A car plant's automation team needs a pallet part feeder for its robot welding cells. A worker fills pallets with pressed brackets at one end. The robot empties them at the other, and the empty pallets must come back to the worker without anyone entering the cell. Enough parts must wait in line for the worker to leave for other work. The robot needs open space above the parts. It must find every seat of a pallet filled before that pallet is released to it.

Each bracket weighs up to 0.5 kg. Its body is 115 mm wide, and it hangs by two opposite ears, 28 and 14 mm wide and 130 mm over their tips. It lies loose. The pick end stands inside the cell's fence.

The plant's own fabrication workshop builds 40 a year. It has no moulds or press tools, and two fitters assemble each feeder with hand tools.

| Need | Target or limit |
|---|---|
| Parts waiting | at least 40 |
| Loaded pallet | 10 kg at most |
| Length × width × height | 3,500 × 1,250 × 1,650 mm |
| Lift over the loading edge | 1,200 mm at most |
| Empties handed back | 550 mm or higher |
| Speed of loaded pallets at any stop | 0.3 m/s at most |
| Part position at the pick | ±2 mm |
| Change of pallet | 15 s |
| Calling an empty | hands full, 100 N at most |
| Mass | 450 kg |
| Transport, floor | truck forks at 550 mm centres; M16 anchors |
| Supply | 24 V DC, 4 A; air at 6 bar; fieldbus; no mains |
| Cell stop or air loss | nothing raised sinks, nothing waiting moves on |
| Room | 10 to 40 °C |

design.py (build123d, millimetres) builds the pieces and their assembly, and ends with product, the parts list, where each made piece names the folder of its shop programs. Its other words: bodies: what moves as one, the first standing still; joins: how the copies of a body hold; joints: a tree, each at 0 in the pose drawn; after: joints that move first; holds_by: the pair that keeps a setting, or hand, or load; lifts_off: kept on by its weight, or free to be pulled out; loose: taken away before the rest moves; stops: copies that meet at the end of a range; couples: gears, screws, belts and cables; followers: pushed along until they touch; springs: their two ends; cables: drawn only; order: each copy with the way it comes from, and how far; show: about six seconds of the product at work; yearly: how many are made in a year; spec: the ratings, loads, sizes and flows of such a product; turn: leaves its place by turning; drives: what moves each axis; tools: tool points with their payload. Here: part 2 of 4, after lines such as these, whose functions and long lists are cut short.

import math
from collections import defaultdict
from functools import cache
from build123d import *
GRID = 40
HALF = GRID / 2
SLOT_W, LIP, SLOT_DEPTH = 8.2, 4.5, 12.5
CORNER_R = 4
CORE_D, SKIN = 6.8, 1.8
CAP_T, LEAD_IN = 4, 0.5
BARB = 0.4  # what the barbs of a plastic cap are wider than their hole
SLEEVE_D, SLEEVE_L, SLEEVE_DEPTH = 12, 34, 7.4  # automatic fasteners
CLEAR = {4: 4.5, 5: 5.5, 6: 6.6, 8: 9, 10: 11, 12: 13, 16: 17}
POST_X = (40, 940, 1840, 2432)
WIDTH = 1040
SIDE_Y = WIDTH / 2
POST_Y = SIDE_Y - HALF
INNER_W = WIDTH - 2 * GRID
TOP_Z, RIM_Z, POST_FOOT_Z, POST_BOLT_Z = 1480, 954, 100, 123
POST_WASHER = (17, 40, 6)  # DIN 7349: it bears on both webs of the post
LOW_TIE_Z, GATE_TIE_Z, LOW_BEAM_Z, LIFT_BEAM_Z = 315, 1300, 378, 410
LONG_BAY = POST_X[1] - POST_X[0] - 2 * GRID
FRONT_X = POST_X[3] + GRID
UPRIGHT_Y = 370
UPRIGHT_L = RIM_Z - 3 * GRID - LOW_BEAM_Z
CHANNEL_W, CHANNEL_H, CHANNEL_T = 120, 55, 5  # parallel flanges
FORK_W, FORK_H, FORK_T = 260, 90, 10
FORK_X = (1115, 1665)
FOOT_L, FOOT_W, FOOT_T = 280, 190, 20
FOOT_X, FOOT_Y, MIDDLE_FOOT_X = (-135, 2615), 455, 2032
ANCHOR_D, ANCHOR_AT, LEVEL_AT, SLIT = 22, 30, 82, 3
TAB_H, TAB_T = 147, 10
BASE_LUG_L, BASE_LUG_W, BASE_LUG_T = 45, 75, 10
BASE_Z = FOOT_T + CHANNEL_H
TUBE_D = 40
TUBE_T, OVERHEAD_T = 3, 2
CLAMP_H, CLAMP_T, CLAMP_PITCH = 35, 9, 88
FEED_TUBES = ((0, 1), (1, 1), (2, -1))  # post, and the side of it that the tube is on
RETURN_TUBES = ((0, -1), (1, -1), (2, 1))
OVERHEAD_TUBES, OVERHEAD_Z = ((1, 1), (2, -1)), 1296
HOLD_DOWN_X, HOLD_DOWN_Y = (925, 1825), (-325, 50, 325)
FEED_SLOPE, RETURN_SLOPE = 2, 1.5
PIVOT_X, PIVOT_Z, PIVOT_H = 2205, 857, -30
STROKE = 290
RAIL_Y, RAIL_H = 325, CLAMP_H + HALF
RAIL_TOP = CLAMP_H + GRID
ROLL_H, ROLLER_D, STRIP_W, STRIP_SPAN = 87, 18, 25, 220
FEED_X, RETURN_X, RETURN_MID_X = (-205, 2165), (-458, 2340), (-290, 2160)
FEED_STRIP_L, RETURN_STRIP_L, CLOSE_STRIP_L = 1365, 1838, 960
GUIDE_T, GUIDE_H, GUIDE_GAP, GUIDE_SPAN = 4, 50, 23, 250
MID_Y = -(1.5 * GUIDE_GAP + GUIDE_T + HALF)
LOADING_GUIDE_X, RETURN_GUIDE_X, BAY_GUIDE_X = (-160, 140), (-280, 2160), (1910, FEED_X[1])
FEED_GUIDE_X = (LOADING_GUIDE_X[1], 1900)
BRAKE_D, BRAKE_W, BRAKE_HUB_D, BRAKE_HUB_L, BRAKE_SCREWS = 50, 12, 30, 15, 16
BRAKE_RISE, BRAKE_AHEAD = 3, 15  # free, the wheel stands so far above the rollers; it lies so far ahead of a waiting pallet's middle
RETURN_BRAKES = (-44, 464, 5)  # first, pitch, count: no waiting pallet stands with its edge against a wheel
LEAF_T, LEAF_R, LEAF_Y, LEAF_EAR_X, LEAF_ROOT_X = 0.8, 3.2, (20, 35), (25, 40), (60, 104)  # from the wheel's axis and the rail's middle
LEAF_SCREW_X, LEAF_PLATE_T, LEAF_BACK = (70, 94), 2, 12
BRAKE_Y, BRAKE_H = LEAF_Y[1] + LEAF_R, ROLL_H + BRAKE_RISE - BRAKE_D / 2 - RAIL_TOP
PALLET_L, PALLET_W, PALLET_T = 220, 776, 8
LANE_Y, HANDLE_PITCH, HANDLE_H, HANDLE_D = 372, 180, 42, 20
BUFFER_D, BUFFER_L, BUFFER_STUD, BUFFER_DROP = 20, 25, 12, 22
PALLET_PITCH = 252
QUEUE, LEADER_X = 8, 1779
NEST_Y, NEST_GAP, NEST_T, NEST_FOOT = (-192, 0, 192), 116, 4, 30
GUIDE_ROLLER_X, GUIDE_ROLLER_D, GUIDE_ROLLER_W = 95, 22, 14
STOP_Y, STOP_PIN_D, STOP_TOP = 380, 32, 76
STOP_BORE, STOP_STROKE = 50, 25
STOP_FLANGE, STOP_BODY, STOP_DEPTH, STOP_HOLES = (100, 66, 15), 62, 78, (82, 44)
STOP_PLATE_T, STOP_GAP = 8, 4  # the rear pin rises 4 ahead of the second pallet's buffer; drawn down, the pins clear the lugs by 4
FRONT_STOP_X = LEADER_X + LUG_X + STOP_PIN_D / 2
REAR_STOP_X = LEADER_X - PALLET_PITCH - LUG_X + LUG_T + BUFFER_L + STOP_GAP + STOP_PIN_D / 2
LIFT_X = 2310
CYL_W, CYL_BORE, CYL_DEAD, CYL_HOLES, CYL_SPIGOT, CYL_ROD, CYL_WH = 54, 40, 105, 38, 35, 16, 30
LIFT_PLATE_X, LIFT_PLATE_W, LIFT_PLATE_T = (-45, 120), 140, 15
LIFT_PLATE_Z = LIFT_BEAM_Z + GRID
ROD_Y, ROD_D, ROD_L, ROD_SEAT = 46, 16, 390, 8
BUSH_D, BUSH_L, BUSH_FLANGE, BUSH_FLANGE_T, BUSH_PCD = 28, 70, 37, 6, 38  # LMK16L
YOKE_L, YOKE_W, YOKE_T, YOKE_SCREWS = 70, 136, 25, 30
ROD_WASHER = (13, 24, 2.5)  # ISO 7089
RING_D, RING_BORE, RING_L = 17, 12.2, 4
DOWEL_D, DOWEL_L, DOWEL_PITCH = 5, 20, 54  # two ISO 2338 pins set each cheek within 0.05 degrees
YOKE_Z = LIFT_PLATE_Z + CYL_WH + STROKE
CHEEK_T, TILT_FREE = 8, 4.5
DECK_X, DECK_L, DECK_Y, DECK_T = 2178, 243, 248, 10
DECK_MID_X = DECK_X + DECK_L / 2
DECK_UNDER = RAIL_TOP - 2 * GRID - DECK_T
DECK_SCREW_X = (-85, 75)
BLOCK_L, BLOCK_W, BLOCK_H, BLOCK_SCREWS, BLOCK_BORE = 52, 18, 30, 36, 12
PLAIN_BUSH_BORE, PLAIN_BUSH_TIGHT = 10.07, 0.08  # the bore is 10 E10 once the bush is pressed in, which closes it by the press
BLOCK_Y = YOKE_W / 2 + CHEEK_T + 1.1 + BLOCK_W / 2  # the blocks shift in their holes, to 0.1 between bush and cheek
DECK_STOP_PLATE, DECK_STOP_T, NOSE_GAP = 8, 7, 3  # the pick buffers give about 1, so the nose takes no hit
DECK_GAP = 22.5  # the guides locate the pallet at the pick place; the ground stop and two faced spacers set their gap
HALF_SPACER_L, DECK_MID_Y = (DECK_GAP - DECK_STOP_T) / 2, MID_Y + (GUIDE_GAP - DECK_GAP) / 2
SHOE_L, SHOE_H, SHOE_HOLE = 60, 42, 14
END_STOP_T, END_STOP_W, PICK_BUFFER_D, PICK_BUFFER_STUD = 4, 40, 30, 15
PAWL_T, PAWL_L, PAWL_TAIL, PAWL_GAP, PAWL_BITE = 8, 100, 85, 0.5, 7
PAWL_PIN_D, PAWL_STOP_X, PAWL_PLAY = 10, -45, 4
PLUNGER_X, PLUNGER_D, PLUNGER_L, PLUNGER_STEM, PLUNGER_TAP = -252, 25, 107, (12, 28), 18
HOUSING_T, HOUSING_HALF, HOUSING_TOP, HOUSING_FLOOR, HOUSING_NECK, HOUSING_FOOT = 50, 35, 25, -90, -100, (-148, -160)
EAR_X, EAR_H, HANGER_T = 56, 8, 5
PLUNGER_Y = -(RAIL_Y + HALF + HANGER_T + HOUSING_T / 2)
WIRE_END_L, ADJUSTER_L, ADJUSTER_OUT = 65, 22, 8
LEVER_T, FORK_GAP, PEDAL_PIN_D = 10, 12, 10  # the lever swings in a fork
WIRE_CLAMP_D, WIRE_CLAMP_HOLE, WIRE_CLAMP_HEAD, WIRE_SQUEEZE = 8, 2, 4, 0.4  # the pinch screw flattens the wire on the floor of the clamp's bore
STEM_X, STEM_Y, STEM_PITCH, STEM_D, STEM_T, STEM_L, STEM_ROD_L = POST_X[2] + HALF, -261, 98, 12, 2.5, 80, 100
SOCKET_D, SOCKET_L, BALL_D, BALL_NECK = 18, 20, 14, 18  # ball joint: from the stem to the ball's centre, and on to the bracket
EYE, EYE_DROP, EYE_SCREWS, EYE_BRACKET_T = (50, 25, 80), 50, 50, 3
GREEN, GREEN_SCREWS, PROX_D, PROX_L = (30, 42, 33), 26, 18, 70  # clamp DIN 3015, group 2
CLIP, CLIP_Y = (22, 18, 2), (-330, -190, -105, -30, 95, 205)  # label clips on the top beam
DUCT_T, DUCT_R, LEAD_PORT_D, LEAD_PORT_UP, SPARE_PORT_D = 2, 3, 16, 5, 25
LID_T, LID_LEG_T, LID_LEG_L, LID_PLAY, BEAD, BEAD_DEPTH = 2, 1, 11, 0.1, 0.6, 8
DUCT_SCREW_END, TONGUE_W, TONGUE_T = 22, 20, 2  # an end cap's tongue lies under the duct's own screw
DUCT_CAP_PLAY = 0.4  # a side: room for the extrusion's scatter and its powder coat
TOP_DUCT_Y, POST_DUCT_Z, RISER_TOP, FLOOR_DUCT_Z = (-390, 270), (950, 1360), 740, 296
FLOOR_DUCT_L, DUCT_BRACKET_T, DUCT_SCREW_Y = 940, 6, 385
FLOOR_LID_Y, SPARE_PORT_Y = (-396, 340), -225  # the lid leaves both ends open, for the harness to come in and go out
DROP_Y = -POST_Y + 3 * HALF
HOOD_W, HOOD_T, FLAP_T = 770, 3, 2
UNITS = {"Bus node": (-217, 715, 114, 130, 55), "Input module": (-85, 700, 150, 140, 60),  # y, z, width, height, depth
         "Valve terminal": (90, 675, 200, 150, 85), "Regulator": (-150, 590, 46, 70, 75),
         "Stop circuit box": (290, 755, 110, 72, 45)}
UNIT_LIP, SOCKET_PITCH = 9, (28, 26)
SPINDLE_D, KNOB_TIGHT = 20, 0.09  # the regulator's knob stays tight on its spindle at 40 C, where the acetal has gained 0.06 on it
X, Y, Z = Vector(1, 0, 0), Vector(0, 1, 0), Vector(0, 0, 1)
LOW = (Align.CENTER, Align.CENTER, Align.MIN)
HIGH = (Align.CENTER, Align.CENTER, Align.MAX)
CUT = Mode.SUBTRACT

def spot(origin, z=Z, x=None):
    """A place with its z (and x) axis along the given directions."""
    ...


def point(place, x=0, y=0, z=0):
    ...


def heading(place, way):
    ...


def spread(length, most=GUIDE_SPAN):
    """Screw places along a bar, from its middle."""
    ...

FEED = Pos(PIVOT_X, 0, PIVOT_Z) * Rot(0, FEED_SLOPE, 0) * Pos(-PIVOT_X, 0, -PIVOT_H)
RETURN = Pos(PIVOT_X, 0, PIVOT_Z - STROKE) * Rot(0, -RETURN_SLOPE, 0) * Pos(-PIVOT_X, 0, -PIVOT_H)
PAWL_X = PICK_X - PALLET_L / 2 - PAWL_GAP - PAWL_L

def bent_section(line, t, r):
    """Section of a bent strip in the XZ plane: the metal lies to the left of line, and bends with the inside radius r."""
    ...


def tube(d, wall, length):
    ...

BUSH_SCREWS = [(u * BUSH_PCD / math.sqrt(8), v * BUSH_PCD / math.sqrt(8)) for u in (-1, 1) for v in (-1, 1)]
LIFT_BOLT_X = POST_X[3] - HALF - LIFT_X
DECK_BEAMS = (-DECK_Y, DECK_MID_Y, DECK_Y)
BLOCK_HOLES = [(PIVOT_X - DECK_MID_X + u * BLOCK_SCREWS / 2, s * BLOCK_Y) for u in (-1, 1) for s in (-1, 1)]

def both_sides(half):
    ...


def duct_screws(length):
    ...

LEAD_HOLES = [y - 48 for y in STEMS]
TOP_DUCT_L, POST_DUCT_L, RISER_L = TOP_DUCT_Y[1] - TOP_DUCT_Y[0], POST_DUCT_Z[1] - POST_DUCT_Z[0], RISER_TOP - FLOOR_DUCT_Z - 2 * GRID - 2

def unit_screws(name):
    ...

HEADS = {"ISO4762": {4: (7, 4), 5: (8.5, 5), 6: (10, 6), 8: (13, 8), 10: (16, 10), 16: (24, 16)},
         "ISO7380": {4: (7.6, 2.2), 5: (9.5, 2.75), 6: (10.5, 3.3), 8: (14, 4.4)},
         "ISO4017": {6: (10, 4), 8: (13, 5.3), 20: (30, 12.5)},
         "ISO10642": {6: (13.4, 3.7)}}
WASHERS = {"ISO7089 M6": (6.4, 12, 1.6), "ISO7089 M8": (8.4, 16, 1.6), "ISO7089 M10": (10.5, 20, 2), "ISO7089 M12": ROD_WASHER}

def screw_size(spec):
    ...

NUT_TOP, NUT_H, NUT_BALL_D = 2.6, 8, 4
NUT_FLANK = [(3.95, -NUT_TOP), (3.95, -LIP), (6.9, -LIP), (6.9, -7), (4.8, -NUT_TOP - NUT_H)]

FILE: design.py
def make_slot_nut(d, holes=(0,), end=11, ball=True):
    """Lies along X in a slot whose face is z = 0. It is low enough to be rolled in through the slot, and its sprung ball keeps it where it is left."""
    with BuildPart() as nut:
        with BuildSketch(Plane.YZ):
            Polygon(*both_sides(NUT_FLANK), align=None)
        extrude(amount=max(holes) + end, both=True)
        with Locations(*[(x, 0) for x in holes]):
            Hole(d / 2)
        if ball:
            with Locations((max(holes) + end - NUT_BALL_D + 0.5, 0, NUT_BALL_D / 2 - SLOT_DEPTH)):
                Sphere(NUT_BALL_D / 2)
    return nut.part


def make_connector():
    """The self-tapping sleeve of an automatic fastener. It sits in a slot at a profile's end, z = 0; its screw draws a nut into a slot of the next profile."""
    with BuildPart() as sleeve:
        Cylinder(SLEEVE_D / 2, SLEEVE_L, align=LOW)
        with Locations((0, 0, SLEEVE_L)):
            CounterBoreHole(6.2 / 2, 10.2 / 2, HEADS["ISO4762"][6][1])
    return sleeve.part


def barbed(d, rings, pitch=4):
    """A peg below z = 0 for a hole of diameter d, with rings that lead in and bite on the way out."""
    core, tip = (d - BARB) / 2, (d + BARB) / 2
    with BuildPart(mode=Mode.PRIVATE) as peg:
        with BuildSketch(Plane.XZ):
            Polygon((0, 0), (core, 0), *[p for k in range(1, rings + 1) for p in ((core, 2 - k * pitch), (tip, 2 - k * pitch), (core, -k * pitch))],
                    (0, -rings * pitch), align=None)
        revolve(axis=Axis.Z)
    return peg.part


def make_end_cap():
    with BuildPart() as cap:
        with BuildSketch():
            RectangleRounded(2 * GRID, GRID, CORNER_R)
        extrude(amount=CAP_T)
        chamfer(edges().group_by(Axis.Z)[-1], 0.8)
        with GridLocations(GRID, 0, 2, 1):
            add(barbed(CORE_D, 3))
    return cap.part


def make_duct_cap(h):
    """Its cable entry is open toward the lid, +Y."""
    legs, floor = LID_T + LID_LEG_L, DUCT_T - h / 2
    with BuildPart() as cap:
        with BuildSketch():
            RectangleRounded(GRID, h, 3)
        extrude(amount=CAP_T + 4)
        with BuildSketch(Plane((0, (DUCT_T - legs) / 2, 0))):
            RectangleRounded(GRID - 2 * (DUCT_T + DUCT_CAP_PLAY), h - DUCT_T - legs - 2 * DUCT_CAP_PLAY, 1)
        extrude(amount=-10)
        with Locations((0, floor, 0)):
            Box(TONGUE_W, TONGUE_T, DUCT_SCREW_END + 10, align=(Align.CENTER, Align.MIN, Align.MAX))
        with Locations(spot((0, floor, -DUCT_SCREW_END), -Y)):
            Hole(CLEAR[6] / 2, TONGUE_T)
        with BuildSketch(Plane((0, 6, 0))):
            Rectangle(GRID - 12, h)
            fillet(vertices().group_by(Axis.Y)[0], 4)
        extrude(amount=20, both=True, mode=CUT)
    return cap.part


def make_grommet(hole, bore):
    """The duct's wall lies under z = 0, between its two lips. It is slit, and goes round a lead whose plug has passed the bare hole."""
    with BuildPart() as grommet:
        Cylinder(hole / 2, DUCT_T, align=HIGH)
        with Locations((0, 0, 0), (0, 0, -DUCT_T - 1.5)):
            Cylinder(hole / 2 + 1.5, 1.5, align=LOW)
        Hole(bore / 2)
        Box(hole, 0.3, 10, align=(Align.MIN, Align.CENTER, Align.CENTER), mode=CUT)
    return grommet.part


def make_label_clip():
    """Snaps into a slot that runs along X."""
    with BuildPart() as clip:
        Box(*CLIP, align=LOW)
        chamfer(edges().group_by(Axis.Z)[-1], 0.8)
        with BuildSketch(Plane.YZ):
            Polygon((3, 0), (3, -LIP - 2.5), (3.8, -LIP - 2.5), (SLOT_W / 2 + BARB, -LIP), (4, -LIP), (4, 0), align=None)
            mirror(about=Plane.YZ)
        extrude(amount=CLIP[0] / 2 - 4, both=True)
    return clip.part


def make_tube_plug():
    with BuildPart() as plug:
        Cylinder((TUBE_D - 0.4) / 2, CAP_T + 1, align=LOW)
        chamfer(edges().sort_by(Axis.Z)[-1], 2)
        add(barbed(TUBE_D - 2 * TUBE_T, 4))
    return plug.part


def make_flange_clamp():
    """Stands on z = 0 and grips a tube along Y; two screws draw its cap down."""
    with BuildPart() as clamp:
        Box(CLAMP_PITCH + 24, GRID, CLAMP_T, align=LOW)
        Box(2 * CLAMP_H, GRID, 2 * CLAMP_H, align=LOW)
        chamfer(edges().filter_by(Axis.Y).group_by(Axis.Z)[-1], 2)
        with Locations((0, 0, CLAMP_H)):
            Box(2 * CLAMP_H, GRID, 1.5, mode=CUT)
        with GridLocations(54, 0, 2, 1):
            Cylinder(8 / 2, 2 * CLAMP_H, align=LOW)
            with Locations((0, 0, 2 * CLAMP_H)):
                Cylinder(12 / 2, 7, align=LOW)
        with BuildSketch(Plane.XY.offset(2 * CLAMP_H + 7)):
            with GridLocations(54, 0, 2, 1):
                RegularPolygon(3, 6, major_radius=False)
        extrude(amount=-4, mode=CUT)
        with Locations(spot((0, 0, CLAMP_H), Y)):
            Hole(TUBE_D / 2)
        with GridLocations(CLAMP_PITCH, 0, 2, 1):
            Hole(CLEAR[8] / 2)
    return clamp.part


def roller_places(length, pitch):
    count = int((length - ROLLER_D - 1) // pitch) + 1
    return [spot(((k - (count - 1) / 2) * pitch, 0, ROLL_H - RAIL_H - ROLLER_D / 2), Y) for k in range(count)]


def make_strip(length, pitch):
    """A roller strip's body with its axles. It lies against the rail's inner face, y = 0, with its screws on the slot, z = 0."""
    with BuildPart() as strip:
        with BuildSketch(Plane.YZ):
            Polygon((0, -HALF), (STRIP_W, -HALF), (STRIP_W, 28), (STRIP_W - 3.8, 28), (STRIP_W - 3.8, 11), (3.8, 11), (3.8, 17), (0, 17), align=None)
        extrude(amount=length / 2, both=True)
        with Locations(*[p * Pos(0, 0, 2.5) for p in roller_places(length, pitch)]):
            Cylinder(8 / 2, STRIP_W - 4, align=LOW)
        with Locations(*[spot((x, 0, 0), Y) for x in spread(length, STRIP_SPAN)]):
            Hole(CLEAR[6] / 2)
    return strip.part


def make_rollers(length, pitch):
    """All the rollers of one strip, as one piece with their cage."""
    with BuildPart() as rollers:
        with Locations((0, STRIP_W / 2, 13)):
            Box(length - ROLLER_D, 4, 3)
        with BuildSketch(Plane.XZ.offset(-4)):
            with Locations(*[(p.position.X, p.position.Z) for p in roller_places(length, pitch)]):
                Circle(ROLLER_D / 2)
                Circle(8.05 / 2, mode=CUT)
        extrude(amount=8 - STRIP_W)
    return rollers.part


def make_brake_hub():
    """Its face, z = 0, is screwed to the leaf's ear."""
    with BuildPart() as hub:
        Cylinder(BRAKE_HUB_D / 2, BRAKE_HUB_L, align=HIGH)
        with GridLocations(BRAKE_SCREWS, 0, 2, 1):
            Hole(4 / 2, 9)
    return hub.part


def make_brake_wheel():
    """Drawn where the free leaf holds it; under a pallet it sinks by BRAKE_RISE."""
    with BuildPart() as wheel:
        with Locations((0, 0, 1 - BRAKE_HUB_L)):
            Cylinder(BRAKE_D / 2, BRAKE_W, align=LOW)
        Hole(BRAKE_HUB_D / 2)
    return wheel.part


def make_handle_foot():
    """Its screw is at the origin; the tube runs toward -X."""
    with BuildPart() as foot:
        with BuildSketch(Plane.XZ):
            Polygon((-34, 0), (16, 0), (16, 8), (-8, HANDLE_H + 12), (-38, HANDLE_H + 12), (-38, HANDLE_H - 12), align=None)
        extrude(amount=13, both=True)
        fillet(edges().filter_by(lambda e: e.center().Z > 20 and abs(e.center().Y) > 12 and e.center().X > -30), 8)
        with Locations(spot((-38, 0, HANDLE_H), -X)):
            Hole(HANDLE_D / 2, 18)
        with Locations((0, 0, 60)):
            CounterBoreHole(CLEAR[6] / 2, 13 / 2, 60 - 11)
    return foot.part


def make_handle_tube():
    return tube(HANDLE_D, 2, HANDLE_PITCH - 2 * 20)


def make_buffer(d, screw, stud=0):
    """A rubber buffer on z = 0, with a stud or a tapped hole."""
    with BuildPart() as buffer:
        Cylinder(d / 2, BUFFER_L, align=LOW)
        chamfer(edges().sort_by(Axis.Z)[-1], 1)
        if stud:
            Cylinder(screw / 2, stud, align=HIGH)
        else:
            Cylinder(screw / 2, 8, align=LOW, mode=CUT)
    return buffer.part


def make_guide_roller():
    with BuildPart() as roller:
        Cylinder(8 / 2, PALLET_T, align=HIGH)
        with BuildSketch():
            RegularPolygon(13 / 2, 6, major_radius=False)
        extrude(amount=6)
        with Locations((0, 0, 6)):
            Cylinder(GUIDE_ROLLER_D / 2, GUIDE_ROLLER_W, align=LOW)
    return roller.part


def make_workpiece():
    """The customer's pressed bracket: a V with a raised channel, two weld nuts, and an ear for each nest."""
    line, half = [(-34, 48), (-14, 0), (14, 0), (35, 12)], NEST_GAP / 2
    with BuildPart() as bracket:
        extrude(bent_section(line, 2, 3), half - 0.5, both=True)
        extrude(bent_section(line, 13, 2), 19, both=True)
        extrude(bent_section([(-39, 60), *line[1:3], (42, 16)], 11, 4), 17, both=True, mode=CUT)
        with Locations((0, -half, 0)):
            Box(28, 14, 2, align=LOW)
        with Locations((-7, half, 0)):
            Box(14, 14, 2, align=LOW)
        with Locations(*[spot((-23.5, s * 38, 26), (48, 0, 20), Y) for s in (-1, 1)]):
            Cylinder(8, 9, align=LOW)
            Hole(3.5, 10)
    return bracket.part


STOP_PISTON = (-27, -15)  # under the flange, with the pin up
STOP_PORTS = (-14, -62)
SWITCH = (5, 6, 26)


def make_stopper_body():
    with BuildPart() as body:
        with BuildSketch():
            RectangleRounded(*STOP_FLANGE[:2], 7)
        extrude(amount=STOP_FLANGE[2])
        with BuildSketch():
            RectangleRounded(STOP_BODY, STOP_BODY, 7)
            with PolarLocations(STOP_BODY / 2, 4):
                with GridLocations(0, 24, 1, 2):
                    Rectangle(2 * SWITCH[0], SWITCH[1], mode=CUT)
        extrude(amount=-STOP_DEPTH)
        with Locations(*[spot((0, 1 - STOP_BODY / 2, z), -Y) for z in STOP_PORTS]):
            Cylinder(6.5, 20, align=LOW)
        with Locations((0, 0, STOP_PISTON[1])):
            Cylinder(STOP_BORE / 2, STOP_PISTON[1] - STOP_PISTON[0] + STOP_STROKE, align=HIGH, mode=CUT)
            Cylinder((STOP_PIN_D + 0.1) / 2, 50, align=LOW, mode=CUT)
        with Locations((0, 0, STOP_FLANGE[2])):
            with GridLocations(*STOP_HOLES, 2, 2):
                CounterBoreHole(CLEAR[6] / 2, 11 / 2, 7, STOP_FLANGE[2])
    return body.part


def make_stopper_pin():
    with BuildPart() as pin:
        with Locations((0, 0, STOP_PISTON[0])):
            Cylinder(STOP_PIN_D / 2, STOP_TOP - CLAMP_H - STOP_PISTON[0], align=LOW)
            chamfer(edges().sort_by(Axis.Z)[-1], 1.5)
            Cylinder((STOP_BORE - 0.1) / 2, STOP_PISTON[1] - STOP_PISTON[0], align=LOW)
    return pin.part


CYL_CAP, CYL_PISTON = 35, 35
CYL_PORTS = (-18, 18 - CYL_DEAD - STROKE)


def make_lift_cylinder():
    """Hangs from its front face, z = 0."""
    with BuildPart() as barrel:
        with BuildSketch():
            RectangleRounded(CYL_W, CYL_W, 6)
            with PolarLocations(CYL_W / 2, 4):
                Rectangle(3, 24, mode=CUT)
            with Locations((1.5 - CYL_W / 2, 0)):
                Rectangle(2 * 4, SWITCH[1], mode=CUT)
        extrude(amount=-CYL_DEAD - STROKE)
        for z in (-CYL_CAP, CYL_CAP - CYL_DEAD - STROKE):
            with BuildSketch(Plane.XY.offset(z)):
                RectangleRounded(CYL_W + 2, CYL_W + 2, 7)
                RectangleRounded(CYL_W - 1.6, CYL_W - 1.6, 5.2, mode=CUT)
            extrude(amount=0.5, both=True, mode=CUT)
        Cylinder(CYL_SPIGOT / 2, 20, align=LOW)
        with Locations(*[spot((2 - CYL_W / 2, 0, z), -X) for z in CYL_PORTS]):
            Cylinder(8, 26, align=LOW)
        with Locations((0, 0, -CYL_CAP)):
            Cylinder(CYL_BORE / 2, STROKE + CYL_PISTON, align=HIGH, mode=CUT)
            Cylinder((CYL_ROD + 0.1) / 2, 60, align=LOW, mode=CUT)
        with GridLocations(CYL_HOLES, CYL_HOLES, 2, 2):
            Hole(6 / 2, 17)
    return barrel.part


def make_piston_rod():
    with BuildPart() as rod:
        with Locations((0, 0, -CYL_CAP)):
            Cylinder((CYL_BORE - 0.1) / 2, CYL_PISTON, align=HIGH)
            Cylinder(CYL_ROD / 2, CYL_CAP + CYL_WH + STROKE, align=LOW)
        with Locations((0, 0, CYL_WH + STROKE)):
            Cylinder(12 / 2, 24, align=LOW)
    return rod.part


def make_guide_rod():
    with BuildPart() as rod:
        Cylinder(ROD_D / 2, ROD_L, align=HIGH)
        chamfer(edges().filter_by(GeomType.CIRCLE), 1)
        Hole(8 / 2, 20)
    return rod.part


def make_ball_bushing():
    with BuildPart() as bushing:
        with BuildSketch():
            RectangleRounded(BUSH_FLANGE, BUSH_FLANGE, 4)
        extrude(amount=BUSH_FLANGE_T)
        Cylinder((BUSH_D - 0.02) / 2, BUSH_L - BUSH_FLANGE_T, align=HIGH)
        Hole((ROD_D + 0.03) / 2)
        with Locations(*BUSH_SCREWS):
            Hole(CLEAR[4] / 2)
    return bushing.part


def make_pivot_bush(length):
    """Drawn before it is pressed in. Its flange is shut in between the piece that it is pressed into and the one beside it."""
    with BuildPart() as bush:
        Cylinder((BLOCK_BORE + PLAIN_BUSH_TIGHT) / 2, length, align=HIGH)
        Cylinder(18 / 2, 1, align=LOW)
        Hole((PLAIN_BUSH_BORE + PLAIN_BUSH_TIGHT) / 2)
    return bush.part


def make_cable_adjuster():
    with BuildPart() as adjuster:
        Cylinder(6 / 2, ADJUSTER_L, align=HIGH)
        with BuildSketch():
            RegularPolygon(9 / 2, 6, major_radius=False)
        extrude(amount=14)
        Hole(2.4 / 2)
    return adjuster.part


def make_wire_end():
    """The threaded end that is swaged on the Bowden wire."""
    with BuildPart() as end:
        Cylinder(6 / 2, WIRE_END_L, align=HIGH)
        chamfer(edges().filter_by(GeomType.CIRCLE), LEAD_IN)
    return end.part


def make_wire_clamp():
    """A bolt through the pedal's lever, z = 0 at its middle. The wire runs through its cross hole, over the floor of its blind M4 bore."""
    top = LEVER_T / 2 + WIRE_CLAMP_HEAD
    with BuildPart() as clamp:
        with BuildSketch(Plane.XY.offset(top)):
            RegularPolygon(11 / 2, 6, major_radius=False)
        extrude(amount=-WIRE_CLAMP_HEAD)
        with Locations((0, 0, LEVER_T / 2)):
            Cylinder((WIRE_CLAMP_D - 0.1) / 2, LEVER_T - 0.5, align=HIGH)
            Cylinder(6 / 2, 2 * LEVER_T + 1, align=HIGH)
        with Locations((0, 0, top)):
            Hole(4 / 2, top + WIRE_CLAMP_HOLE / 2 - 0.05)
        with Locations(spot((0, 0, 0), X)):
            Hole(WIRE_CLAMP_HOLE / 2)
    return clamp.part


def make_joint_socket():
    """Its ball's centre is the origin; the screw at its side locks the ball."""
    with BuildPart() as socket:
        with Locations((0, 0, SOCKET_L)):
            Cylinder(SOCKET_D / 2, SOCKET_L + 2.5, align=HIGH)
            Hole(6 / 2, 11)
        with Locations(spot((SOCKET_D / 2 - 1, 0, 6), X)):
            Cylinder(3.5, 5, align=LOW)
        Sphere(BALL_D / 2, mode=CUT)
    return socket.part


def make_joint_ball():
    with BuildPart() as ball:
        Sphere(BALL_D / 2)
        Cylinder(6 / 2, BALL_NECK + 12, align=HIGH)
        with BuildSketch(Plane.XY.offset(-BALL_NECK)):
            RegularPolygon(11 / 2, 6, major_radius=False)
        extrude(amount=4)
    return ball.part


def make_switch():
    with BuildPart() as switch:
        Box(SWITCH[0] - 1, *SWITCH[1:], align=(Align.MIN, Align.CENTER, Align.CENTER))
    return switch.part


EYE_PLUG = (14, -EYE[1] / 2, EYE[2] / 2)


def make_optical_sensor():
    """Lies on its bracket at y = 0 and looks along -Z."""
    with BuildPart() as sensor:
        Box(*EYE, align=(Align.CENTER, Align.MAX, Align.CENTER))
        chamfer(edges().filter_by(Axis.Y), 3)
        with Locations((0, -EYE[1] / 2, -EYE[2] / 2)):
            Box(34, 15, 2, mode=CUT)
        with Locations(*[spot((EYE[0] / 2, -EYE[1] / 2, z), X) for z in (0, 12, 24)]):
            Cylinder(2.5, 2)
        with Locations(EYE_PLUG):
            Cylinder(12 / 2, 10, align=LOW)
        with Locations(*[spot((0, 0, s * EYE_SCREWS / 2), Y) for s in (-1, 1)]):
            Hole(4 / 2, 8)
    return sensor.part


def make_inductive_sensor():
    """Its face is at z = 0, its M12 socket at the top."""
    with BuildPart() as sensor:
        Cylinder(PROX_D / 2, PROX_L, align=LOW)
        with Locations((0, 0, PROX_L)):
            Cylinder(12 / 2, 10, align=LOW)
    return sensor.part


def make_sensor_clamp():
    with BuildPart() as clamp:
        with BuildSketch():
            RectangleRounded(*GREEN[:2], 5)
        extrude(amount=GREEN[2])
        with Locations((0, 0, GREEN[2] / 2)):
            Box(GREEN[0], GREEN[1] - 6, 1, mode=CUT)
        with Locations(spot((0, 0, GREEN[2] / 2), X)):
            Hole(PROX_D / 2)
        with Locations((0, 0, GREEN[2])):
            with GridLocations(0, GREEN_SCREWS, 1, 2):
                CounterBoreHole(CLEAR[6] / 2, 11 / 2, 4)
    return clamp.part


ELBOW = (26, 20)


def make_angled_plug():
    """Screws on an M12 socket at z = 0; its lead leaves along +X."""
    with BuildPart() as plug:
        Cylinder(15 / 2, ELBOW[1] + 7, align=LOW)
        with Locations(spot((0, 0, ELBOW[1]), X)):
            Cone(6, 4, ELBOW[0], align=LOW)
        Cylinder(12 / 2, 10, align=LOW, mode=CUT)
    return plug.part


PLUG_L = 36


def make_straight_plug():
    with BuildPart() as plug:
        Cylinder(12 / 2, 8, align=HIGH)
        Cylinder(14.5 / 2, 12, align=LOW)
        Cone(6.5, 4, PLUG_L, align=LOW)
    return plug.part


def on_panel(name):
    """A panel unit's place: x across the machine, y up, z out of the hood's back."""
    return spot((FRONT_X + HOOD_T, *UNITS[name][:2]), X, Y)


def unit_base(name):
    y, z, w, h, _ = UNITS[name]
    with BuildPart() as base:
        Box(w, h, UNIT_LIP, align=LOW)
        with Locations(*[(u - y, v - z) for u, v in unit_screws(name)]):
            Hole(CLEAR[5] / 2)
    return base.part


# M12 sockets: links to the input module and the valves, then fieldbus and 24 V from the cell
NODE_SOCKETS = [(s * UNITS["Bus node"][2] / 4, v, UNITS["Bus node"][4] + 14) for s in (1, -1) for v in (0, 30)]


def make_bus_node():
    _, _, w, h, deep = UNITS["Bus node"]
    with BuildPart() as node:
        add(unit_base("Bus node"))
        with GridLocations(w / 2, 0, 2, 1):
            Box(w / 2 - 1, h - 32, deep, align=LOW)
        with Locations(*NODE_SOCKETS):
            Cylinder(8, 14, align=HIGH)
            Hole(12 / 2, 10)
    return node.part


SOCKETS = [((u - 2) * SOCKET_PITCH[0], (v - 1.5) * SOCKET_PITCH[1]) for v in range(4) for u in range(5)]
LINK_PORT = (35, UNITS["Input module"][3] / 2 - 16, 45)  # bus and 24 V from the node, in the module's top


def make_input_module():
    _, _, w, h, deep = UNITS["Input module"]
    with BuildPart() as module:
        add(unit_base("Input module"))
        Box(w, h - 32, deep, align=LOW)
        chamfer(edges().group_by(Axis.Z)[-1], 2)
        with Locations(*[(u, v, deep) for u, v in SOCKETS], spot(LINK_PORT, Y)):
            Hole(12 / 2, 10)
    return module.part


VALVE_X = (-20, 10, 40, 70)
VALVE_PORTS = [(x + u, z) for x, ways in zip(VALVE_X, ((0,), (-6.5, 6.5), (-6.5, 6.5), (0,))) for u in ways for z in (20, 38)]  # the stops' valves have twin outlets
# M12 sockets: the link from the node, then the switched valve supply and the exhaust valve's two channels
VALVE_SOCKETS = [(x, y, UNITS["Valve terminal"][4] - 8) for x, y in ((-68, 45), (-68, -12), (-83, 17), (-53, 17))]


def make_valve_terminal():
    """Soft-start and exhaust valve at the left, then lift, front stop, rear stop and a spare."""
    _, _, w, h, deep = UNITS["Valve terminal"]
    with BuildPart() as terminal:
        add(unit_base("Valve terminal"))
        Box(w, h - 32, 50, align=LOW)
        with Locations((-68, 0, 0)):
            Box(60, h - 32, deep - 8, align=LOW)
        with Locations(*[(x, -22, 0) for x in VALVE_X]):
            Box(26, 74, deep, align=LOW)
        with Locations(*[(x, 36, 0) for x in VALVE_X]):
            Box(22, 36, deep - 14, align=LOW)
        with Locations(*[(x, -10, deep) for x in VALVE_X]):
            Hole(3, 2)
        with Locations(*[spot((x, 16 - h / 2, z), -Y) for x, z in [*VALVE_PORTS, (-68, 38)]]):
            Cylinder(6, 14, align=LOW)
        with Locations(*VALVE_SOCKETS):
            Hole(12 / 2, 10)
    return terminal.part


BOX_SOCKETS = [(x, 0, UNITS["Stop circuit box"][4]) for x in (-30, 0, 30)]


def make_stop_circuit_box():
    """The cell's stop cable comes to the M23 socket in its underside."""
    _, _, w, h, deep = UNITS["Stop circuit box"]
    with BuildPart() as box:
        add(unit_base("Stop circuit box"))
        Box(w, h - 32, deep, align=LOW)
        chamfer(edges().group_by(Axis.Z)[-1], 2)
        with Locations(*BOX_SOCKETS):
            Hole(12 / 2, 10)
        with Locations(spot((0, 16 - h / 2, 28), -Y)):
            Cylinder(23 / 2, 18, align=LOW)
        with Locations(spot((0, -2 - h / 2, 28), -Y)):
            Hole(19 / 2, 12)
    return box.part


REGULATOR_OUT = UNITS["Regulator"][4]


def make_regulator():
    """With its wall bracket, G1/4 inlet and the pressure switch on its stand pipe."""
    with BuildPart() as regulator:
        add(unit_base("Regulator"))
        with Locations((0, -20, 0)):
            Box(30, 26, REGULATOR_OUT, align=LOW)
        with BuildSketch(Plane((0, -48, REGULATOR_OUT), x_dir=X, z_dir=Y)):
            RectangleRounded(48, 48, 8)
        extrude(amount=56)
        with Locations(spot((0, -20, REGULATOR_OUT), X)):
            Cylinder(10, 92)
        with Locations(spot((-46, -20, REGULATOR_OUT), -X)):
            Hole(13.2 / 2, 12)
        with Locations(spot((0, 8, REGULATOR_OUT + 8), Y)):
            Cone(15, 7, 14, align=LOW)
            Cylinder(6, 62, align=LOW)
        with Locations(Pos(-22, 82, REGULATOR_OUT + 12) * Rot(0, 0, 35)):
            Box(30, 44, 30)
        with Locations(spot((0, -48, REGULATOR_OUT), -Y)):
            Cylinder(SPINDLE_D / 2, 20, align=LOW)
    return regulator.part


def make_regulator_knob():
    with BuildPart() as knob:
        with BuildSketch():
            RegularPolygon(22, 10)
        extrude(amount=46)
        chamfer(edges().group_by(Axis.Z)[-1], 4)
        Cylinder((SPINDLE_D - KNOB_TIGHT) / 2, 20, align=LOW, mode=CUT)
    return knob.part


def make_cable_tie(d):
    with BuildPart() as tie:
        Cylinder(d / 2 + 1.2, 4.8)
        with Locations((d / 2 + 2.5, 0, 0)):
            Box(4, 6, 4.8)
        Hole(d / 2)
    return tie.part


# ---------------------------------------------------------------- where each copy goes, and in what order
# On pallets, lift, deck, brakes and stops, every screw and stud without a lock nut or lock washer is set with medium thread locker

places, where, bodies, joins, order = defaultdict(list), {}, defaultdict(list), [], []
standard = {}  # name: standard size
slot_nuts = defaultdict(list)  # profile: the nuts that are slid into it
WORDS = {"ISO4762": "Cap screw", "ISO7380": "Button screw", "ISO4017": "Hex bolt", "ISO10642": "Countersunk screw", "ISO4032": "Nut", "ISO4035": "Thin nut", "ISO10511": "Lock nut", "ISO7089": "Washer"}
SIDES = (-1, 1)
M8_WASHER_T = WASHERS["ISO7089 M8"][2]


def fit(name, place, body="frame"):
    places[name].append(place)
    copy = f"{name}-{len(places[name])}"
    where[copy] = place
    bodies[body].append(copy)
    return copy


def fastener(spec, place, body="frame"):
    kind, size = spec.split()
    standard[name := f"{WORDS[kind]} {size}"] = spec
    return fit(name, place, body)


def put(copies, way=None, travel=0, **more):
    step = {"put": [copies] if isinstance(copies, str) else copies, **more}
    return {**step, "from": tuple(way), "travel": travel} if way else step


def along(copies, *moves):
    return put(copies, path=[tuple(m) for m in moves])

def drive(copies, way=(0, 0, 1), travel=None):
    """Steps that bring copies in along their own axes; washers go before what lies on them."""
    steps = {}
    for copy in sorted(copies, key=lambda c: not c.startswith("Washer")):
        name, out = copy.rpartition("-")[0], heading(where[copy], way)
        usual = screw_size(standard[name])[1] + 8 if standard.get(name, "").startswith(tuple(HEADS)) else 30
        steps.setdefault((name, *(round(v, 4) for v in out)), put([], out, travel or usual))["put"].append(copy)
    return list(steps.values())


def bench(name, *steps):
    order.append({"group": name, "steps": list(steps)})
    return "@" + name


def loaded(bar, length, way=1):
    """The step that slides a profile's nuts in from its end."""
    return put(slot_nuts[bar], heading(where[bar], (0, 0, way)), length + 60)


def bolt(bar, face, t, spec, pair=False, washer=False, body="frame"):
    """Screws through t into slot nuts of bar; face has z out of the profile and x along the slot."""
    d, out = screw_size(spec)[0], []
    slot_nuts[bar].append(fit(f"{'Double slot nut' if pair else 'Slot nut'} M{d}", face, body))
    for x in (-CLAMP_PITCH / 2, CLAMP_PITCH / 2) if pair else (0,):
        if washer:
            out.append(fastener(f"ISO7089 M{d}", face * Pos(x, 0, t), body))
        out.append(fastener(spec, face * Pos(x, 0, t + washer * WASHERS[f"ISO7089 M{d}"][2]), body))
    return out


def connect(end, inward, outs, offset=HALF):
    """Automatic fasteners at a profile's end, in the slots that face outs: (screw, sleeve, nut) of each."""
    seats = [spot(Vector(end) + out * (offset - SLEEVE_DEPTH), inward, out) for out in outs]
    return [(fastener("ISO4762 M6x40", p * Pos(0, 0, SLEEVE_L - HEADS["ISO4762"][6][1])), fit("Connector", p), fit("Connector nut", p)) for p in seats]


def member(name, start, way, length, across, deep=False):
    """A profile butted between two others, whose slots run along across. Gives the copy and its connectors."""
    bar, start, offset = fit(name, spot(start, way, across)), Vector(start), GRID if deep else HALF
    return bar, connect(start, way, (across, -across), offset) + connect(start + way * length, -way, (across, -across), offset)


def connected(connectors):
    """The screws slide into the slots, the sleeves are driven in over them, and the nuts are started."""
    return [step for kind in zip(*connectors) for step in drive(kind, (0, 0, -1), 50)]


def ready(bar, connectors, *steps):
    return bench(bar.lower(), put(bar), *steps, *connected(connectors))


# Base: MAG welded, then powder coated
longs = {s: fit("Base channel", spot((POST_X[0] - CHANNEL_W / 2, s * (SIDE_Y - CHANNEL_W / 2), BASE_Z), X, -Y)) for s in SIDES}
crosses = [fit("Cross channel", spot((x, CHANNEL_W - SIDE_Y, BASE_Z), Y, X)) for x in POST_X]
feet = {(k, s): fit("Foot plate", spot((x, s * FOOT_Y, 0), Z, way)) for k, x, way in ((0, FOOT_X[0], X), (3, FOOT_X[1], -X)) for s in SIDES}
middle_foot = fit("Foot plate", spot((MIDDLE_FOOT_X, 0, 0), Z, -X))
centre_pad = fit("Centre pad", Pos(POST_X[1], 0, 0))
forks = {(x, s): fit("Fork pocket", spot((x, s * (SIDE_Y - CHANNEL_W / 2) - CHANNEL_W / 2, BASE_Z + FORK_H), Y, X)) for x in FORK_X for s in SIDES}
tabs = {(k, s): fit("Post tab", spot((x, s * SIDE_Y, FOOT_T), s * Y, -s * X)) for k, x in enumerate(POST_X) for s in SIDES}
base_lugs = {k: fit("Base lug", Pos(POST_X[k] + (CHANNEL_W + BASE_LUG_L) / 2, 0, BASE_Z - BASE_LUG_T)) for k in (0, 3)}
joins += [[a, b, "weld"] for a, b in [*[(c, l) for c in crosses for l in longs.values()], *[(c, longs[key[1]]) for found in (feet, forks, tabs) for key, c in found.items()],
                                      *[(tabs[key], c) for key, c in feet.items()], (middle_foot, crosses[2]), (centre_pad, crosses[1]), *[(c, crosses[k]) for k, c in base_lugs.items()]]]
levels = [where[foot] * Pos(LEVEL_AT, 0, 0) for foot in (*feet.values(), middle_foot)]
base = bench("base", put(longs[-1]), put(crosses, Y, 100), put(longs[1], Y, 100), put([*feet.values(), middle_foot, centre_pad], -Z, 100),
             put(list(tabs.values()), Z, 200), put(list(forks.values()), Z, 150), put(list(base_lugs.values()), Z, 100))
order += [put(base), *drive([fastener("ISO4032 M20", p * Pos(0, 0, FOOT_T)) for p in levels]), *drive([fastener("ISO4017 M20x90", p * Pos(0, 0, 91)) for p in levels])]

# Frame
posts = {(k, s): fit("Tall post" if k < 3 else "Short post", Pos(x, s * POST_Y, POST_FOOT_Z)) for k, x in enumerate(POST_X) for s in SIDES}
inward = [spot((POST_X[k], s * INNER_W / 2, POST_BOLT_Z), -s * Y) for k, s in posts]
order += [put(list(posts.values()), Z, 200), *drive([fit("Post sleeve", p * Pos(0, 0, -GRID)) for p in inward], travel=50),
          *drive([fastener("ISO4762 M16x80", spot((POST_X[k], s * (SIDE_Y + TAB_T), POST_BOLT_Z), s * Y)) for k, s in posts]),
          *drive([fit("Post washer", p) for p in inward], travel=40), *drive([fastener("ISO4032 M16", p * Pos(0, 0, POST_WASHER[2])) for p in inward])]


def lengthwise(name, k, s, z, deep=False):
    return member(name, (POST_X[k] + GRID, s * POST_Y, z), X, POST_X[k + 1] - POST_X[k] - 2 * GRID, Z, deep)


def crosswise(name, k, slot, z, deep=False):
    return member(name, (POST_X[k] + slot * HALF, -INNER_W / 2, z), Y, INNER_W, Z, deep)


def lowered(groups):
    order.extend([put(g, Z, TOP_Z) for g in groups])


lowered([ready(*lengthwise("Long tie" if k < 2 else "Short tie", k, s, LOW_TIE_Z)) for k, s in posts if k < 3])
lowered([ready(*crosswise("Cross tie", 0, 1, LOW_TIE_Z)), ready(*crosswise("Cross tie", 0, -1, GATE_TIE_Z))])
order += [loaded(post, TOP_Z) for (k, s), post in posts.items() if k < 3]
lowered([ready(*lengthwise("Side rim", 2, s, RIM_Z - GRID, True)) for s in SIDES])
lift_beam, ends = crosswise("End beam", 3, -1, LIFT_BEAM_Z, True)
lowered([ready(lift_beam, ends, loaded(lift_beam, INNER_W))])
(low_beam, low_ends), (rim, rim_ends) = crosswise("End beam", 3, 1, LOW_BEAM_Z, True), crosswise("End beam", 3, 1, RIM_Z - GRID, True)
uprights = {s: member("Upright", (FRONT_X - HALF, s * UPRIGHT_Y, LOW_BEAM_Z + GRID), Z, UPRIGHT_L, Y) for s in SIDES}
for _, ends in uprights.values():
    slot_nuts[low_beam] += [nut for _, _, nut in ends[:2]]
    slot_nuts[rim] += [nut for _, _, nut in ends[2:]]
lowered([bench("end frame", put(ready(low_beam, low_ends, loaded(low_beam, INNER_W))),
               *[put(ready(bar, [c[:2] for c in ends], loaded(bar, UPRIGHT_L)), Z, 50) for bar, ends in uprights.values()],
               put(ready(rim, rim_ends, loaded(rim, INNER_W)), Z, 50))])
top_beams = [fit("Top beam", spot((x, -SIDE_Y, TOP_Z - HALF), Y, X)) for x in POST_X[:3]]
for k, beam in enumerate(top_beams):
    ends = [c for s in SIDES for u in SIDES for c in connect((POST_X[k] + u * HALF, s * POST_Y, TOP_Z - GRID), -Z, [s * Y])]
    slot_nuts[beam] += [nut for _, _, nut in ends]
    order += [*connected([c[:2] for c in ends]), put(bench(beam.lower(), put(beam), loaded(beam, WIDTH)), Z, 100)]
for k in (0, 1):
    for s in SIDES:
        order.append(put(ready(*member("Long tie", (POST_X[k] + GRID, s * POST_Y, TOP_Z - HALF), X, LONG_BAY, Y)), s * Y, 100))
caps = {fit("End cap", spot((x, s * SIDE_Y, TOP_Z - HALF), s * Y)): beam for x, beam in zip(POST_X, top_beams) for s in SIDES}
caps |= {fit("End cap", Pos(POST_X[3], s * POST_Y, RIM_Z)): posts[3, s] for s in SIDES}
clips = [fit("Label clip", spot((POST_X[2] + GRID, y, TOP_Z - HALF), X, Y)) for y in CLIP_Y]
joins += [[cap, bar, "press"] for cap, bar in caps.items()] + [[clip, top_beams[2], "snap"] for clip in clips]
order += drive([*caps, *clips])

# Ducts
FLOOR_DUCT = spot((POST_X[2], -FLOOR_DUCT_L / 2, FLOOR_DUCT_Z + GRID), Y, -X)
for s in SIDES:
    order.append(put(fit("Duct bracket", spot((POST_X[2], s * INNER_W / 2, FLOOR_DUCT_Z), Z, -s * Y)), -s * Y, 50))
    order += drive([c for u in SIDES for c in bolt(posts[2, s], spot((POST_X[2] + u * HALF, s * INNER_W / 2, FLOOR_DUCT_Z - 32), -s * Y, Z), DUCT_BRACKET_T, "ISO4762 M6x16")])
box = fit("Floor duct", FLOOR_DUCT)
cover = fit("Floor lid", FLOOR_DUCT * Pos(0, GRID - LID_T, FLOOR_DUCT_L / 2 + FLOOR_LID_Y[0]))
joins.append([cover, box, "snap"])
faces = [Pos(POST_X[2], s * DUCT_SCREW_Y, FLOOR_DUCT_Z) for s in SIDES]
order += [along(box, 5 * Z, 200 * X, 1000 * Z), *drive([fastener("ISO7380 M6x16", p * Pos(0, 0, DUCT_T)) for p in faces], travel=2 * GRID + 20),
          *drive([fastener("ISO10511 M6", p * spot((0, 0, -DUCT_BRACKET_T), -Z)) for p in faces], travel=60)]
closing = [along(cover, 20 * Z, -200 * X, -1000 * Y)]
for name, bar, place, h, length, cap, ends, way_out in (
        ("Riser", posts[2, -1], Pos(STEM_X, DROP_Y, RISER_TOP - RISER_L), 2 * GRID, RISER_L, "Riser cap", (1,), (-160 * X, -300 * Y)),
        ("Post", posts[2, -1], Pos(STEM_X, DROP_Y - HALF, POST_DUCT_Z[0]), GRID, POST_DUCT_L, "Duct cap", SIDES, (15 * Z, 150 * X, 600 * Z)),
        ("Top", top_beams[2], spot((POST_X[2] - HALF, TOP_DUCT_Y[0], TOP_Z - 3 * HALF), Y, X), GRID, TOP_DUCT_L, "Duct cap", SIDES, (-100 * X, 200 * Z))):
    box, cover = fit(name + " duct", place), fit(name + " lid", place * Pos(0, h / 2 - LID_T, 0))
    caps = [fit(cap, place * spot((0, 0, length * (e > 0)), e * Z, e * X)) for e in ends]
    grommets = [fit("Grommet", spot((POST_X[2], y, TOP_Z - 3 * HALF + LEAD_PORT_UP), X)) for y in LEAD_HOLES if name == "Top"]
    joins += [[c, box, "snap"] for c in (*grommets, cover)]
    order += [along(bench(box.lower(), put(box), *drive(caps, travel=2 * DUCT_SCREW_END)), heading(place, (0, 10, 0)), 150 * X, 1200 * Z),
              *drive([c for e, z in zip(SIDES, duct_screws(length))
                      for c in bolt(bar, place * spot((0, -h / 2, z), Y, Z), DUCT_T + TONGUE_T * (e in ends), "ISO7380 M6x14", washer=e not in ends)], travel=h + 20)]
    closing += [*drive(grommets, travel=8), along(cover, heading(place, (0, LID_LEG_L + 3, 0)), *way_out)]


# Tracks
def cross_tube(name, k, side, track, lanes):
    """A tube clamped between two posts, with a clamp for each rail. Gives the rail clamps' places by lane."""
    x = POST_X[k] + side * (GRID + CLAMP_H)
    run = (x - point(track).X) / heading(track, (1, 0, 0)).X
    centre = point(track, run)
    bar = fit(name, spot(centre - SIDE_Y * Y, Y))
    seats = {y: track * spot((run, y, CLAMP_H), -Z, X) for y in lanes}
    ends = {s: spot(centre - side * CLAMP_H * X + s * POST_Y * Y, side * X, Z) for s in SIDES}
    inner, outer = [fit("Flange clamp", p) for p in seats.values()], [fit("Flange clamp", p) for p in ends.values()]
    plugs = [fit("Tube plug", spot(centre + s * SIDE_Y * Y, s * Y)) for s in SIDES if name == "Track tube"]
    joins.extend([[c, bar, "clamp"] for c in inner + outer] + [[c, bar, "press"] for c in plugs])
    whole = bench(bar.lower(), put(bar), put(inner + outer, Y, WIDTH + GRID), *drive(plugs))
    order.extend([along(whole, side * 30 * X, -1200 * Y), *drive([c for s, p in ends.items() for c in bolt(posts[k, s], p, CLAMP_T, "ISO4762 M8x20", True)])])
    return seats


def strips(bar, track, y, runs, body="frame"):
    """Roller strips on the inner face of a rail; runs are (name, start, length)."""
    steps, s = [], 1 if y > 0 else -1
    for name, start, length in runs:
        place = track * spot((start + length / 2, y - s * HALF, RAIL_H), Z, -s * X)
        steps += [put([fit(name + " strip", place, body), fit(name + " rollers", place, body)], -s * Y, 40),
                  *drive([c for x in spread(length, STRIP_SPAN) for c in bolt(bar, place * spot((x, 0, 0), Y, X), STRIP_W, "ISO4017 M6x35", body=body)])]
    return steps


def guides(bar, track, name, span, turn=0, body="frame", gap=GUIDE_GAP):
    """Two bars on spacers, beside the middle rail."""
    middle, steps, holes = track * Pos(sum(span) / 2, 0, RAIL_H), [], spread(span[1] - span[0])
    face = -(gap / 2 + GUIDE_T + GUIDE_GAP)

    def spacers(name, y):
        return put([fit(name, middle * spot((x, y, 0), Y), body) for x in holes], Y, 40)

    for s, y in ((-1, face), (1, -gap / 2)):
        if body == "deck" and s > 0:
            steps += [spacers("Half spacer", y), put(fit("Deck stop", middle * spot((0, 0, 0), -Y, X), body), Y, 40), spacers("Half spacer", DECK_STOP_T / 2)]
        else:
            steps.append(spacers("Guide spacer", y))
        side = -s if turn else s
        lie = (Z, side * Y) if name == "Loading guide" else (side * Y, X)
        steps.append(put(fit(name, middle * Rot(0, 0, turn) * spot((0, side * gap / 2, 0), *lie), body), Y, 40))
    return steps + drive([c for x in holes for c in bolt(bar, middle * spot((x, face, 0), Y, X), GUIDE_GAP + gap + 2 * GUIDE_T, "ISO4762 M6x65", body=body)])


def brakes(bar, track, xs, body="frame", y=MID_Y):
    """Brake wheels on a middle rail, between it and the guide; beside the loading guide's funnel, on its other side."""
    steps, up = [], heading(track, (0, 0, 1))
    for x in xs:
        seat = track * Pos(x, y, RAIL_TOP) * Rot(0, 0, 180 * (track is FEED and x < LOADING_GUIDE_X[1]))
        leaf, axle = fit("Brake leaf", seat * Pos(0, 0, LEAF_PLATE_T), body), seat * spot((0, BRAKE_Y, BRAKE_H), Y, X)
        whole = bench(leaf.lower(), put(leaf), put([fit(part, axle, body) for part in ("Brake hub", "Brake wheel")], heading(axle, (0, 0, -1)), 40),
                      *drive([fastener("ISO7380 M4x8", axle * Pos(s * BRAKE_SCREWS / 2, 0, LEAF_T), body) for s in SIDES]))
        steps += [put(fit("Leaf plate", seat, body), up, 20), put(whole, up, 60), put(fit("Leaf plate", seat * Pos(0, 0, LEAF_PLATE_T + LEAF_T), body), up, 20),
                  *drive([c for u in LEAF_SCREW_X for c in bolt(bar, seat * Pos(u, 0, 0), 2 * LEAF_PLATE_T + LEAF_T, "ISO7380 M6x16", body=body)])]
    return steps


def rail(name, track, y, span, seats, dress=lambda bar: []):
    bar = fit(name, track * spot((span[0], y, RAIL_H), X, Y))
    whole = bench(bar.lower(), put(bar), loaded(bar, span[1] - span[0]), *dress(bar))
    screws = [c for tube_seats in seats for c in bolt(bar, tube_seats[y], CLAMP_T, "ISO4762 M8x20", True)]
    order.extend([along(whole, heading(track, (0, 0, 5)), heading(track, (-3000, 0, 0))), *drive(screws, travel=100)])
    return bar


LANES = (-RAIL_Y, MID_Y, RAIL_Y)
seats = [cross_tube("Track tube", k, side, RETURN, LANES) for k, side in RETURN_TUBES]
runs = [("Return", RETURN_X[0], RETURN_STRIP_L), ("Close", RETURN_X[1] - CLOSE_STRIP_L, CLOSE_STRIP_L)]
return_rails = {s: rail("Return rail", RETURN, s * RAIL_Y, RETURN_X, seats, lambda bar: strips(bar, RETURN, s * RAIL_Y, runs)) for s in SIDES}
return_middle = rail("Return guide rail", RETURN, MID_Y, RETURN_MID_X, seats, lambda bar: guides(bar, RETURN, "Return guide", RETURN_GUIDE_X, 180)
                     + brakes(bar, RETURN, [RETURN_BRAKES[0] + k * RETURN_BRAKES[1] for k in range(RETURN_BRAKES[2])]))
seats = [cross_tube("Track tube", k, side, FEED, LANES) for k, side in FEED_TUBES]
runs = [("Feed", FEED_X[1] - CLOSE_STRIP_L - FEED_STRIP_L, FEED_STRIP_L), ("Close", FEED_X[1] - CLOSE_STRIP_L, CLOSE_STRIP_L)]
feed_rails = {s: rail("Feed rail", FEED, s * RAIL_Y, FEED_X, seats, lambda bar: strips(bar, FEED, s * RAIL_Y, runs)) for s in SIDES}
DECK_BRAKE_X, *FEED_BRAKE_X = [LEADER_X + BRAKE_AHEAD - k * PALLET_PITCH for k in range(-2, QUEUE)]
rail("Feed rail", FEED, MID_Y, FEED_X, seats, lambda bar: guides(bar, FEED, "Loading guide", LOADING_GUIDE_X) + guides(bar, FEED, "Feed guide", FEED_GUIDE_X)
     + guides(bar, FEED, "Entry guide", BAY_GUIDE_X) + brakes(bar, FEED, FEED_BRAKE_X))
OVERHEAD = Pos(0, 0, OVERHEAD_Z) * Rot(180, 0, 0)
seats = [cross_tube("Overhead tube", k, side, OVERHEAD, [-y for y in HOLD_DOWN_Y]) for k, side in OVERHEAD_TUBES]
for y in HOLD_DOWN_Y:
    rail("Hold-down bar", OVERHEAD, -y, HOLD_DOWN_X, seats)

# Lift
LIFT, PLATE_TOP, YOKE = Pos(LIFT_X, 0, LIFT_PLATE_Z), Pos(LIFT_X, 0, LIFT_PLATE_Z + LIFT_PLATE_T), Pos(LIFT_X, 0, YOKE_Z)
lift_plate, barrel, piston_rod, yoke = fit("Lift plate", LIFT), fit("Lift cylinder", LIFT), fit("Piston rod", LIFT, "carriage"), fit("Yoke", YOKE, "carriage")
bushings = [fit("Ball bushing", PLATE_TOP * Pos(0, s * ROD_Y, 0)) for s in SIDES]
lift_switches = [fit("Cylinder switch", LIFT * spot((5.5 - CYL_W / 2, 0, -CYL_CAP - CYL_PISTON / 2 - z), Z, -X)) for z in (0, STROKE)]
joins += [[c, barrel, "clamp"] for c in lift_switches]
cheeks = [fit("Cheek", spot((PIVOT_X, s * (YOKE_W + CHEEK_T) / 2, PIVOT_Z), -Y, X), "carriage") for s in SIDES]
dowels = [fit("Dowel", YOKE * spot((u * DOWEL_PITCH / 2, s * (YOKE_W / 2 + CHEEK_T - DOWEL_L), YOKE_T / 2), s * Y), "carriage") for s in SIDES for u in SIDES]
joins += [[c, yoke, "press"] for c in dowels]
carriage = bench("carriage", put(yoke), *drive(dowels), put([fit("Guide rod", YOKE * Pos(0, s * ROD_Y, ROD_SEAT), "carriage") for s in SIDES], -Z, 30),
                 *drive([fastener("ISO4762 M8x30", YOKE * Pos(0, s * ROD_Y, YOKE_T), "carriage") for s in SIDES]), *[put(c, s * Y, 30) for c, s in zip(cheeks, SIDES)],
                 *drive([fastener("ISO4762 M6x20", YOKE * spot((u * YOKE_SCREWS / 2, s * (YOKE_W / 2 + CHEEK_T), YOKE_T / 2), s * Y), "carriage") for s in SIDES for u in SIDES]))
RING, RING_TOP = YOKE * Pos(0, 0, ROD_WASHER[2]), YOKE * Pos(0, 0, ROD_WASHER[2] + RING_L)
lift = bench("lift", put(lift_plate), put(bushings, Z, BUSH_L + 10), *drive([fastener("ISO4762 M4x16", where[b] * Pos(*p, BUSH_FLANGE_T)) for b in bushings for p in BUSH_SCREWS]),
             put([barrel, piston_rod], -Z, STROKE + 80), put(lift_switches, -X, 20),
             *drive([fastener("ISO4762 M6x30", PLATE_TOP * Pos(u * CYL_HOLES / 2, s * CYL_HOLES / 2, 0)) for u in SIDES for s in SIDES]),
             *drive([fastener("ISO7089 M12", YOKE, "carriage"), fit("Coupling ring", RING, "carriage")]), put(carriage, Z, ROD_L + 20),
             *drive([fastener("ISO7089 M12", RING_TOP, "carriage"), fastener("ISO10511 M12x1.25", RING_TOP * Pos(0, 0, ROD_WASHER[2]), "carriage")]))
order += [put(lift, Z, 1000), *drive(bolt(lift_beam, spot((LIFT_X + LIFT_BOLT_X, 0, LIFT_PLATE_Z), Z, Y), LIFT_PLATE_T, "ISO4762 M8x25", True))]
SHOE_PLANE = RETURN * Pos(0, 0, DECK_UNDER - SHOE_H)
STRIKER_Z = point(SHOE_PLANE).Z + (LIFT_X + LIFT_BOLT_X - 13 / 2 - point(SHOE_PLANE).X) * math.tan(math.radians(RETURN_SLOPE))
faces = [spot((LIFT_X + LIFT_BOLT_X, s * DECK_Y, LIFT_PLATE_Z), Z, Y) for s in SIDES]
strikers = [bolt(lift_beam, p, STRIKER_Z - HEADS["ISO4017"][8][1] - LIFT_PLATE_Z, "ISO4017 M8x100")[0] for p in faces]
order += [*drive([fastener("ISO4032 M8", p) for p in faces]), *drive(strikers)]

# Deck
DECK = FEED * Pos(DECK_MID_X, 0, DECK_UNDER)
deck_plate, steps, screws, shoes = fit("Deck plate", DECK, "deck"), [], [], []
for y in DECK_BEAMS:
    beam = fit("Deck beam", FEED * spot((DECK_X, y, RAIL_TOP - GRID), X, Z), "deck")
    if y == DECK_MID_Y:
        dress = guides(beam, FEED, "Deck guide", (DECK_X, DECK_X + DECK_L), body="deck", gap=DECK_GAP) + brakes(beam, FEED, [DECK_BRAKE_X], "deck", y)
    else:
        dress = strips(beam, FEED, y, [("Deck", DECK_X, DECK_L)], "deck")
    steps.append(put(bench(beam.lower(), put(beam), loaded(beam, DECK_L), *dress), heading(FEED, (0, 0, 1)), 50))
    for x in DECK_SCREW_X:
        shod = y != DECK_MID_Y and x > 0
        shoes += [fit("Shoe", DECK * Pos(x, y, 0), "deck")] if shod else []
        screws += bolt(beam, DECK * spot((x, y, DECK_T), -Z, X), DECK_T + shod * SHOE_H, "ISO4762 M8x65" if shod else "ISO4762 M8x20", washer=shod, body="deck")
for s in SIDES:
    place = FEED * spot((PIVOT_X, s * BLOCK_Y, PIVOT_H), -s * Y, X)
    block, bush = fit("Pivot block", place, "deck"), fit("Pivot bush", place * Pos(0, 0, BLOCK_W / 2), "deck")
    joins.append([bush, block, "press"])
    steps.append(put(bench(block.lower(), put(block), *drive([bush])), heading(FEED, (0, 0, -1)), 50))
screws += [fastener("ISO4762 M6x40", DECK * spot((*p, -BLOCK_H), -Z), "deck") for p in BLOCK_HOLES]
order += [put(bench("deck", put(deck_plate), *steps, *drive(shoes, (0, 0, -1)), *drive(screws)), Z, 300),
          *drive([fit("Pivot screw", spot((PIVOT_X, s * (YOKE_W / 2 + CHEEK_T), PIVOT_Z), s * Y), "carriage") for s in SIDES], travel=50),
          *drive([fastener("ISO4035 M8", spot((PIVOT_X, s * YOKE_W / 2, PIVOT_Z), -s * Y), "carriage") for s in SIDES], travel=15)]

# Back-stop
faces = [FEED * spot((PAWL_X + x, GUIDE_GAP / 2 + GUIDE_T, RAIL_H), Y, X) for x in (0, PAWL_STOP_X)]
PAWL = faces[0] * spot((0, 0, M8_WASHER_T + 1.5 + PAWL_T), -Z)
pawl, bush = fit("Pawl", PAWL, "pawl"), fit("Pawl bush", PAWL * Pos(0, 0, PAWL_T), "pawl")
pawl_screws = [fit("Pawl screw", p * Pos(0, 0, M8_WASHER_T)) for p in faces]
joins.append([bush, pawl, "press"])
order += [*drive([fastener("ISO7089 M8", p) for p in faces]), put(bench("pawl", put(pawl), *drive([bush])), Y, 40), *drive(pawl_screws, travel=40),
          along([fastener("ISO4032 M8", p * spot((0, 0, -GUIDE_T), -Z)) for p in faces], -10 * Y, 60 * Z)]

# Separator
stoppers = {}
for name, x, side in (("front stop", FRONT_STOP_X, -1), ("rear stop", REAR_STOP_X, -1), ("far front stop", FRONT_STOP_X, 1), ("far rear stop", REAR_STOP_X, 1)):
    place = FEED * spot((x, side * STOP_Y, CLAMP_H), Z, -side * X)
    plate, body, pin = fit("Stopper plate", place), fit("Stopper body", place), fit("Stopper pin", place, name)
    switches = [fit("Cylinder switch", place * spot((12 * s, SWITCH[0] - STOP_BODY / 2, sum(STOP_PISTON) / 2 - 4 - STOP_STROKE * (s > 0)), Z, -Y)) for s in SIDES]
    joins += [[c, body, "clamp"] for c in switches]
    whole = bench(name, put(plate), put([body, pin], heading(FEED, (0, 0, 1)), 100), put(switches, side * Y, 40),
                  *drive([fastener("ISO4762 M6x16", place * Pos(u * STOP_HOLES[0] / 2, s * STOP_HOLES[1] / 2, STOP_FLANGE[2] - 7)) for u in SIDES for s in SIDES]))
    order += [along(whole, heading(FEED, (0, 0, -3)), heading(FEED, (120, 0, 0)), side * 43 * Y, 250 * Z),
              *drive(bolt(feed_rails[side], FEED * spot((x, side * RAIL_Y, CLAMP_H), -Z, X), STOP_PLATE_T, "ISO4762 M8x18", True), travel=130)]
    stoppers[name] = body, pin, switches

# Pick stop
pick_buffers = []
for s in SIDES:
    place = Pos(FRONT_X - HALF, s * LANE_Y, RIM_Z)
    order += [put(fit("End stop", place), Z, 50), *drive(bolt(rim, place * Rot(0, 0, 90), END_STOP_T, "ISO4017 M8x16", washer=True))]
    slot_nuts[rim].append(fit("Slot nut M8", place * spot((-HALF, 0, -HALF), -X)))
    pick_buffers.append(fit("Pick buffer", place * spot((-HALF - END_STOP_T, 0, -HALF), -X)))
order += drive(pick_buffers)

# Return stop and end pins
HANGER = RETURN * spot((PLUNGER_X, -RAIL_Y - HALF, 0), -Y, X)
PLUNGER, UP = RETURN * Pos(PLUNGER_X, PLUNGER_Y, 0), heading(RETURN, (0, 0, 1))
housing, plunger = fit("Stop housing", HANGER * Pos(0, 0, HANGER_T + HOUSING_T / 2)), fit("Plunger", PLUNGER * Pos(0, 0, STOP_TOP), "plunger")
stop_spring = fit("Stop spring", PLUNGER * Pos(0, 0, HOUSING_FLOOR))
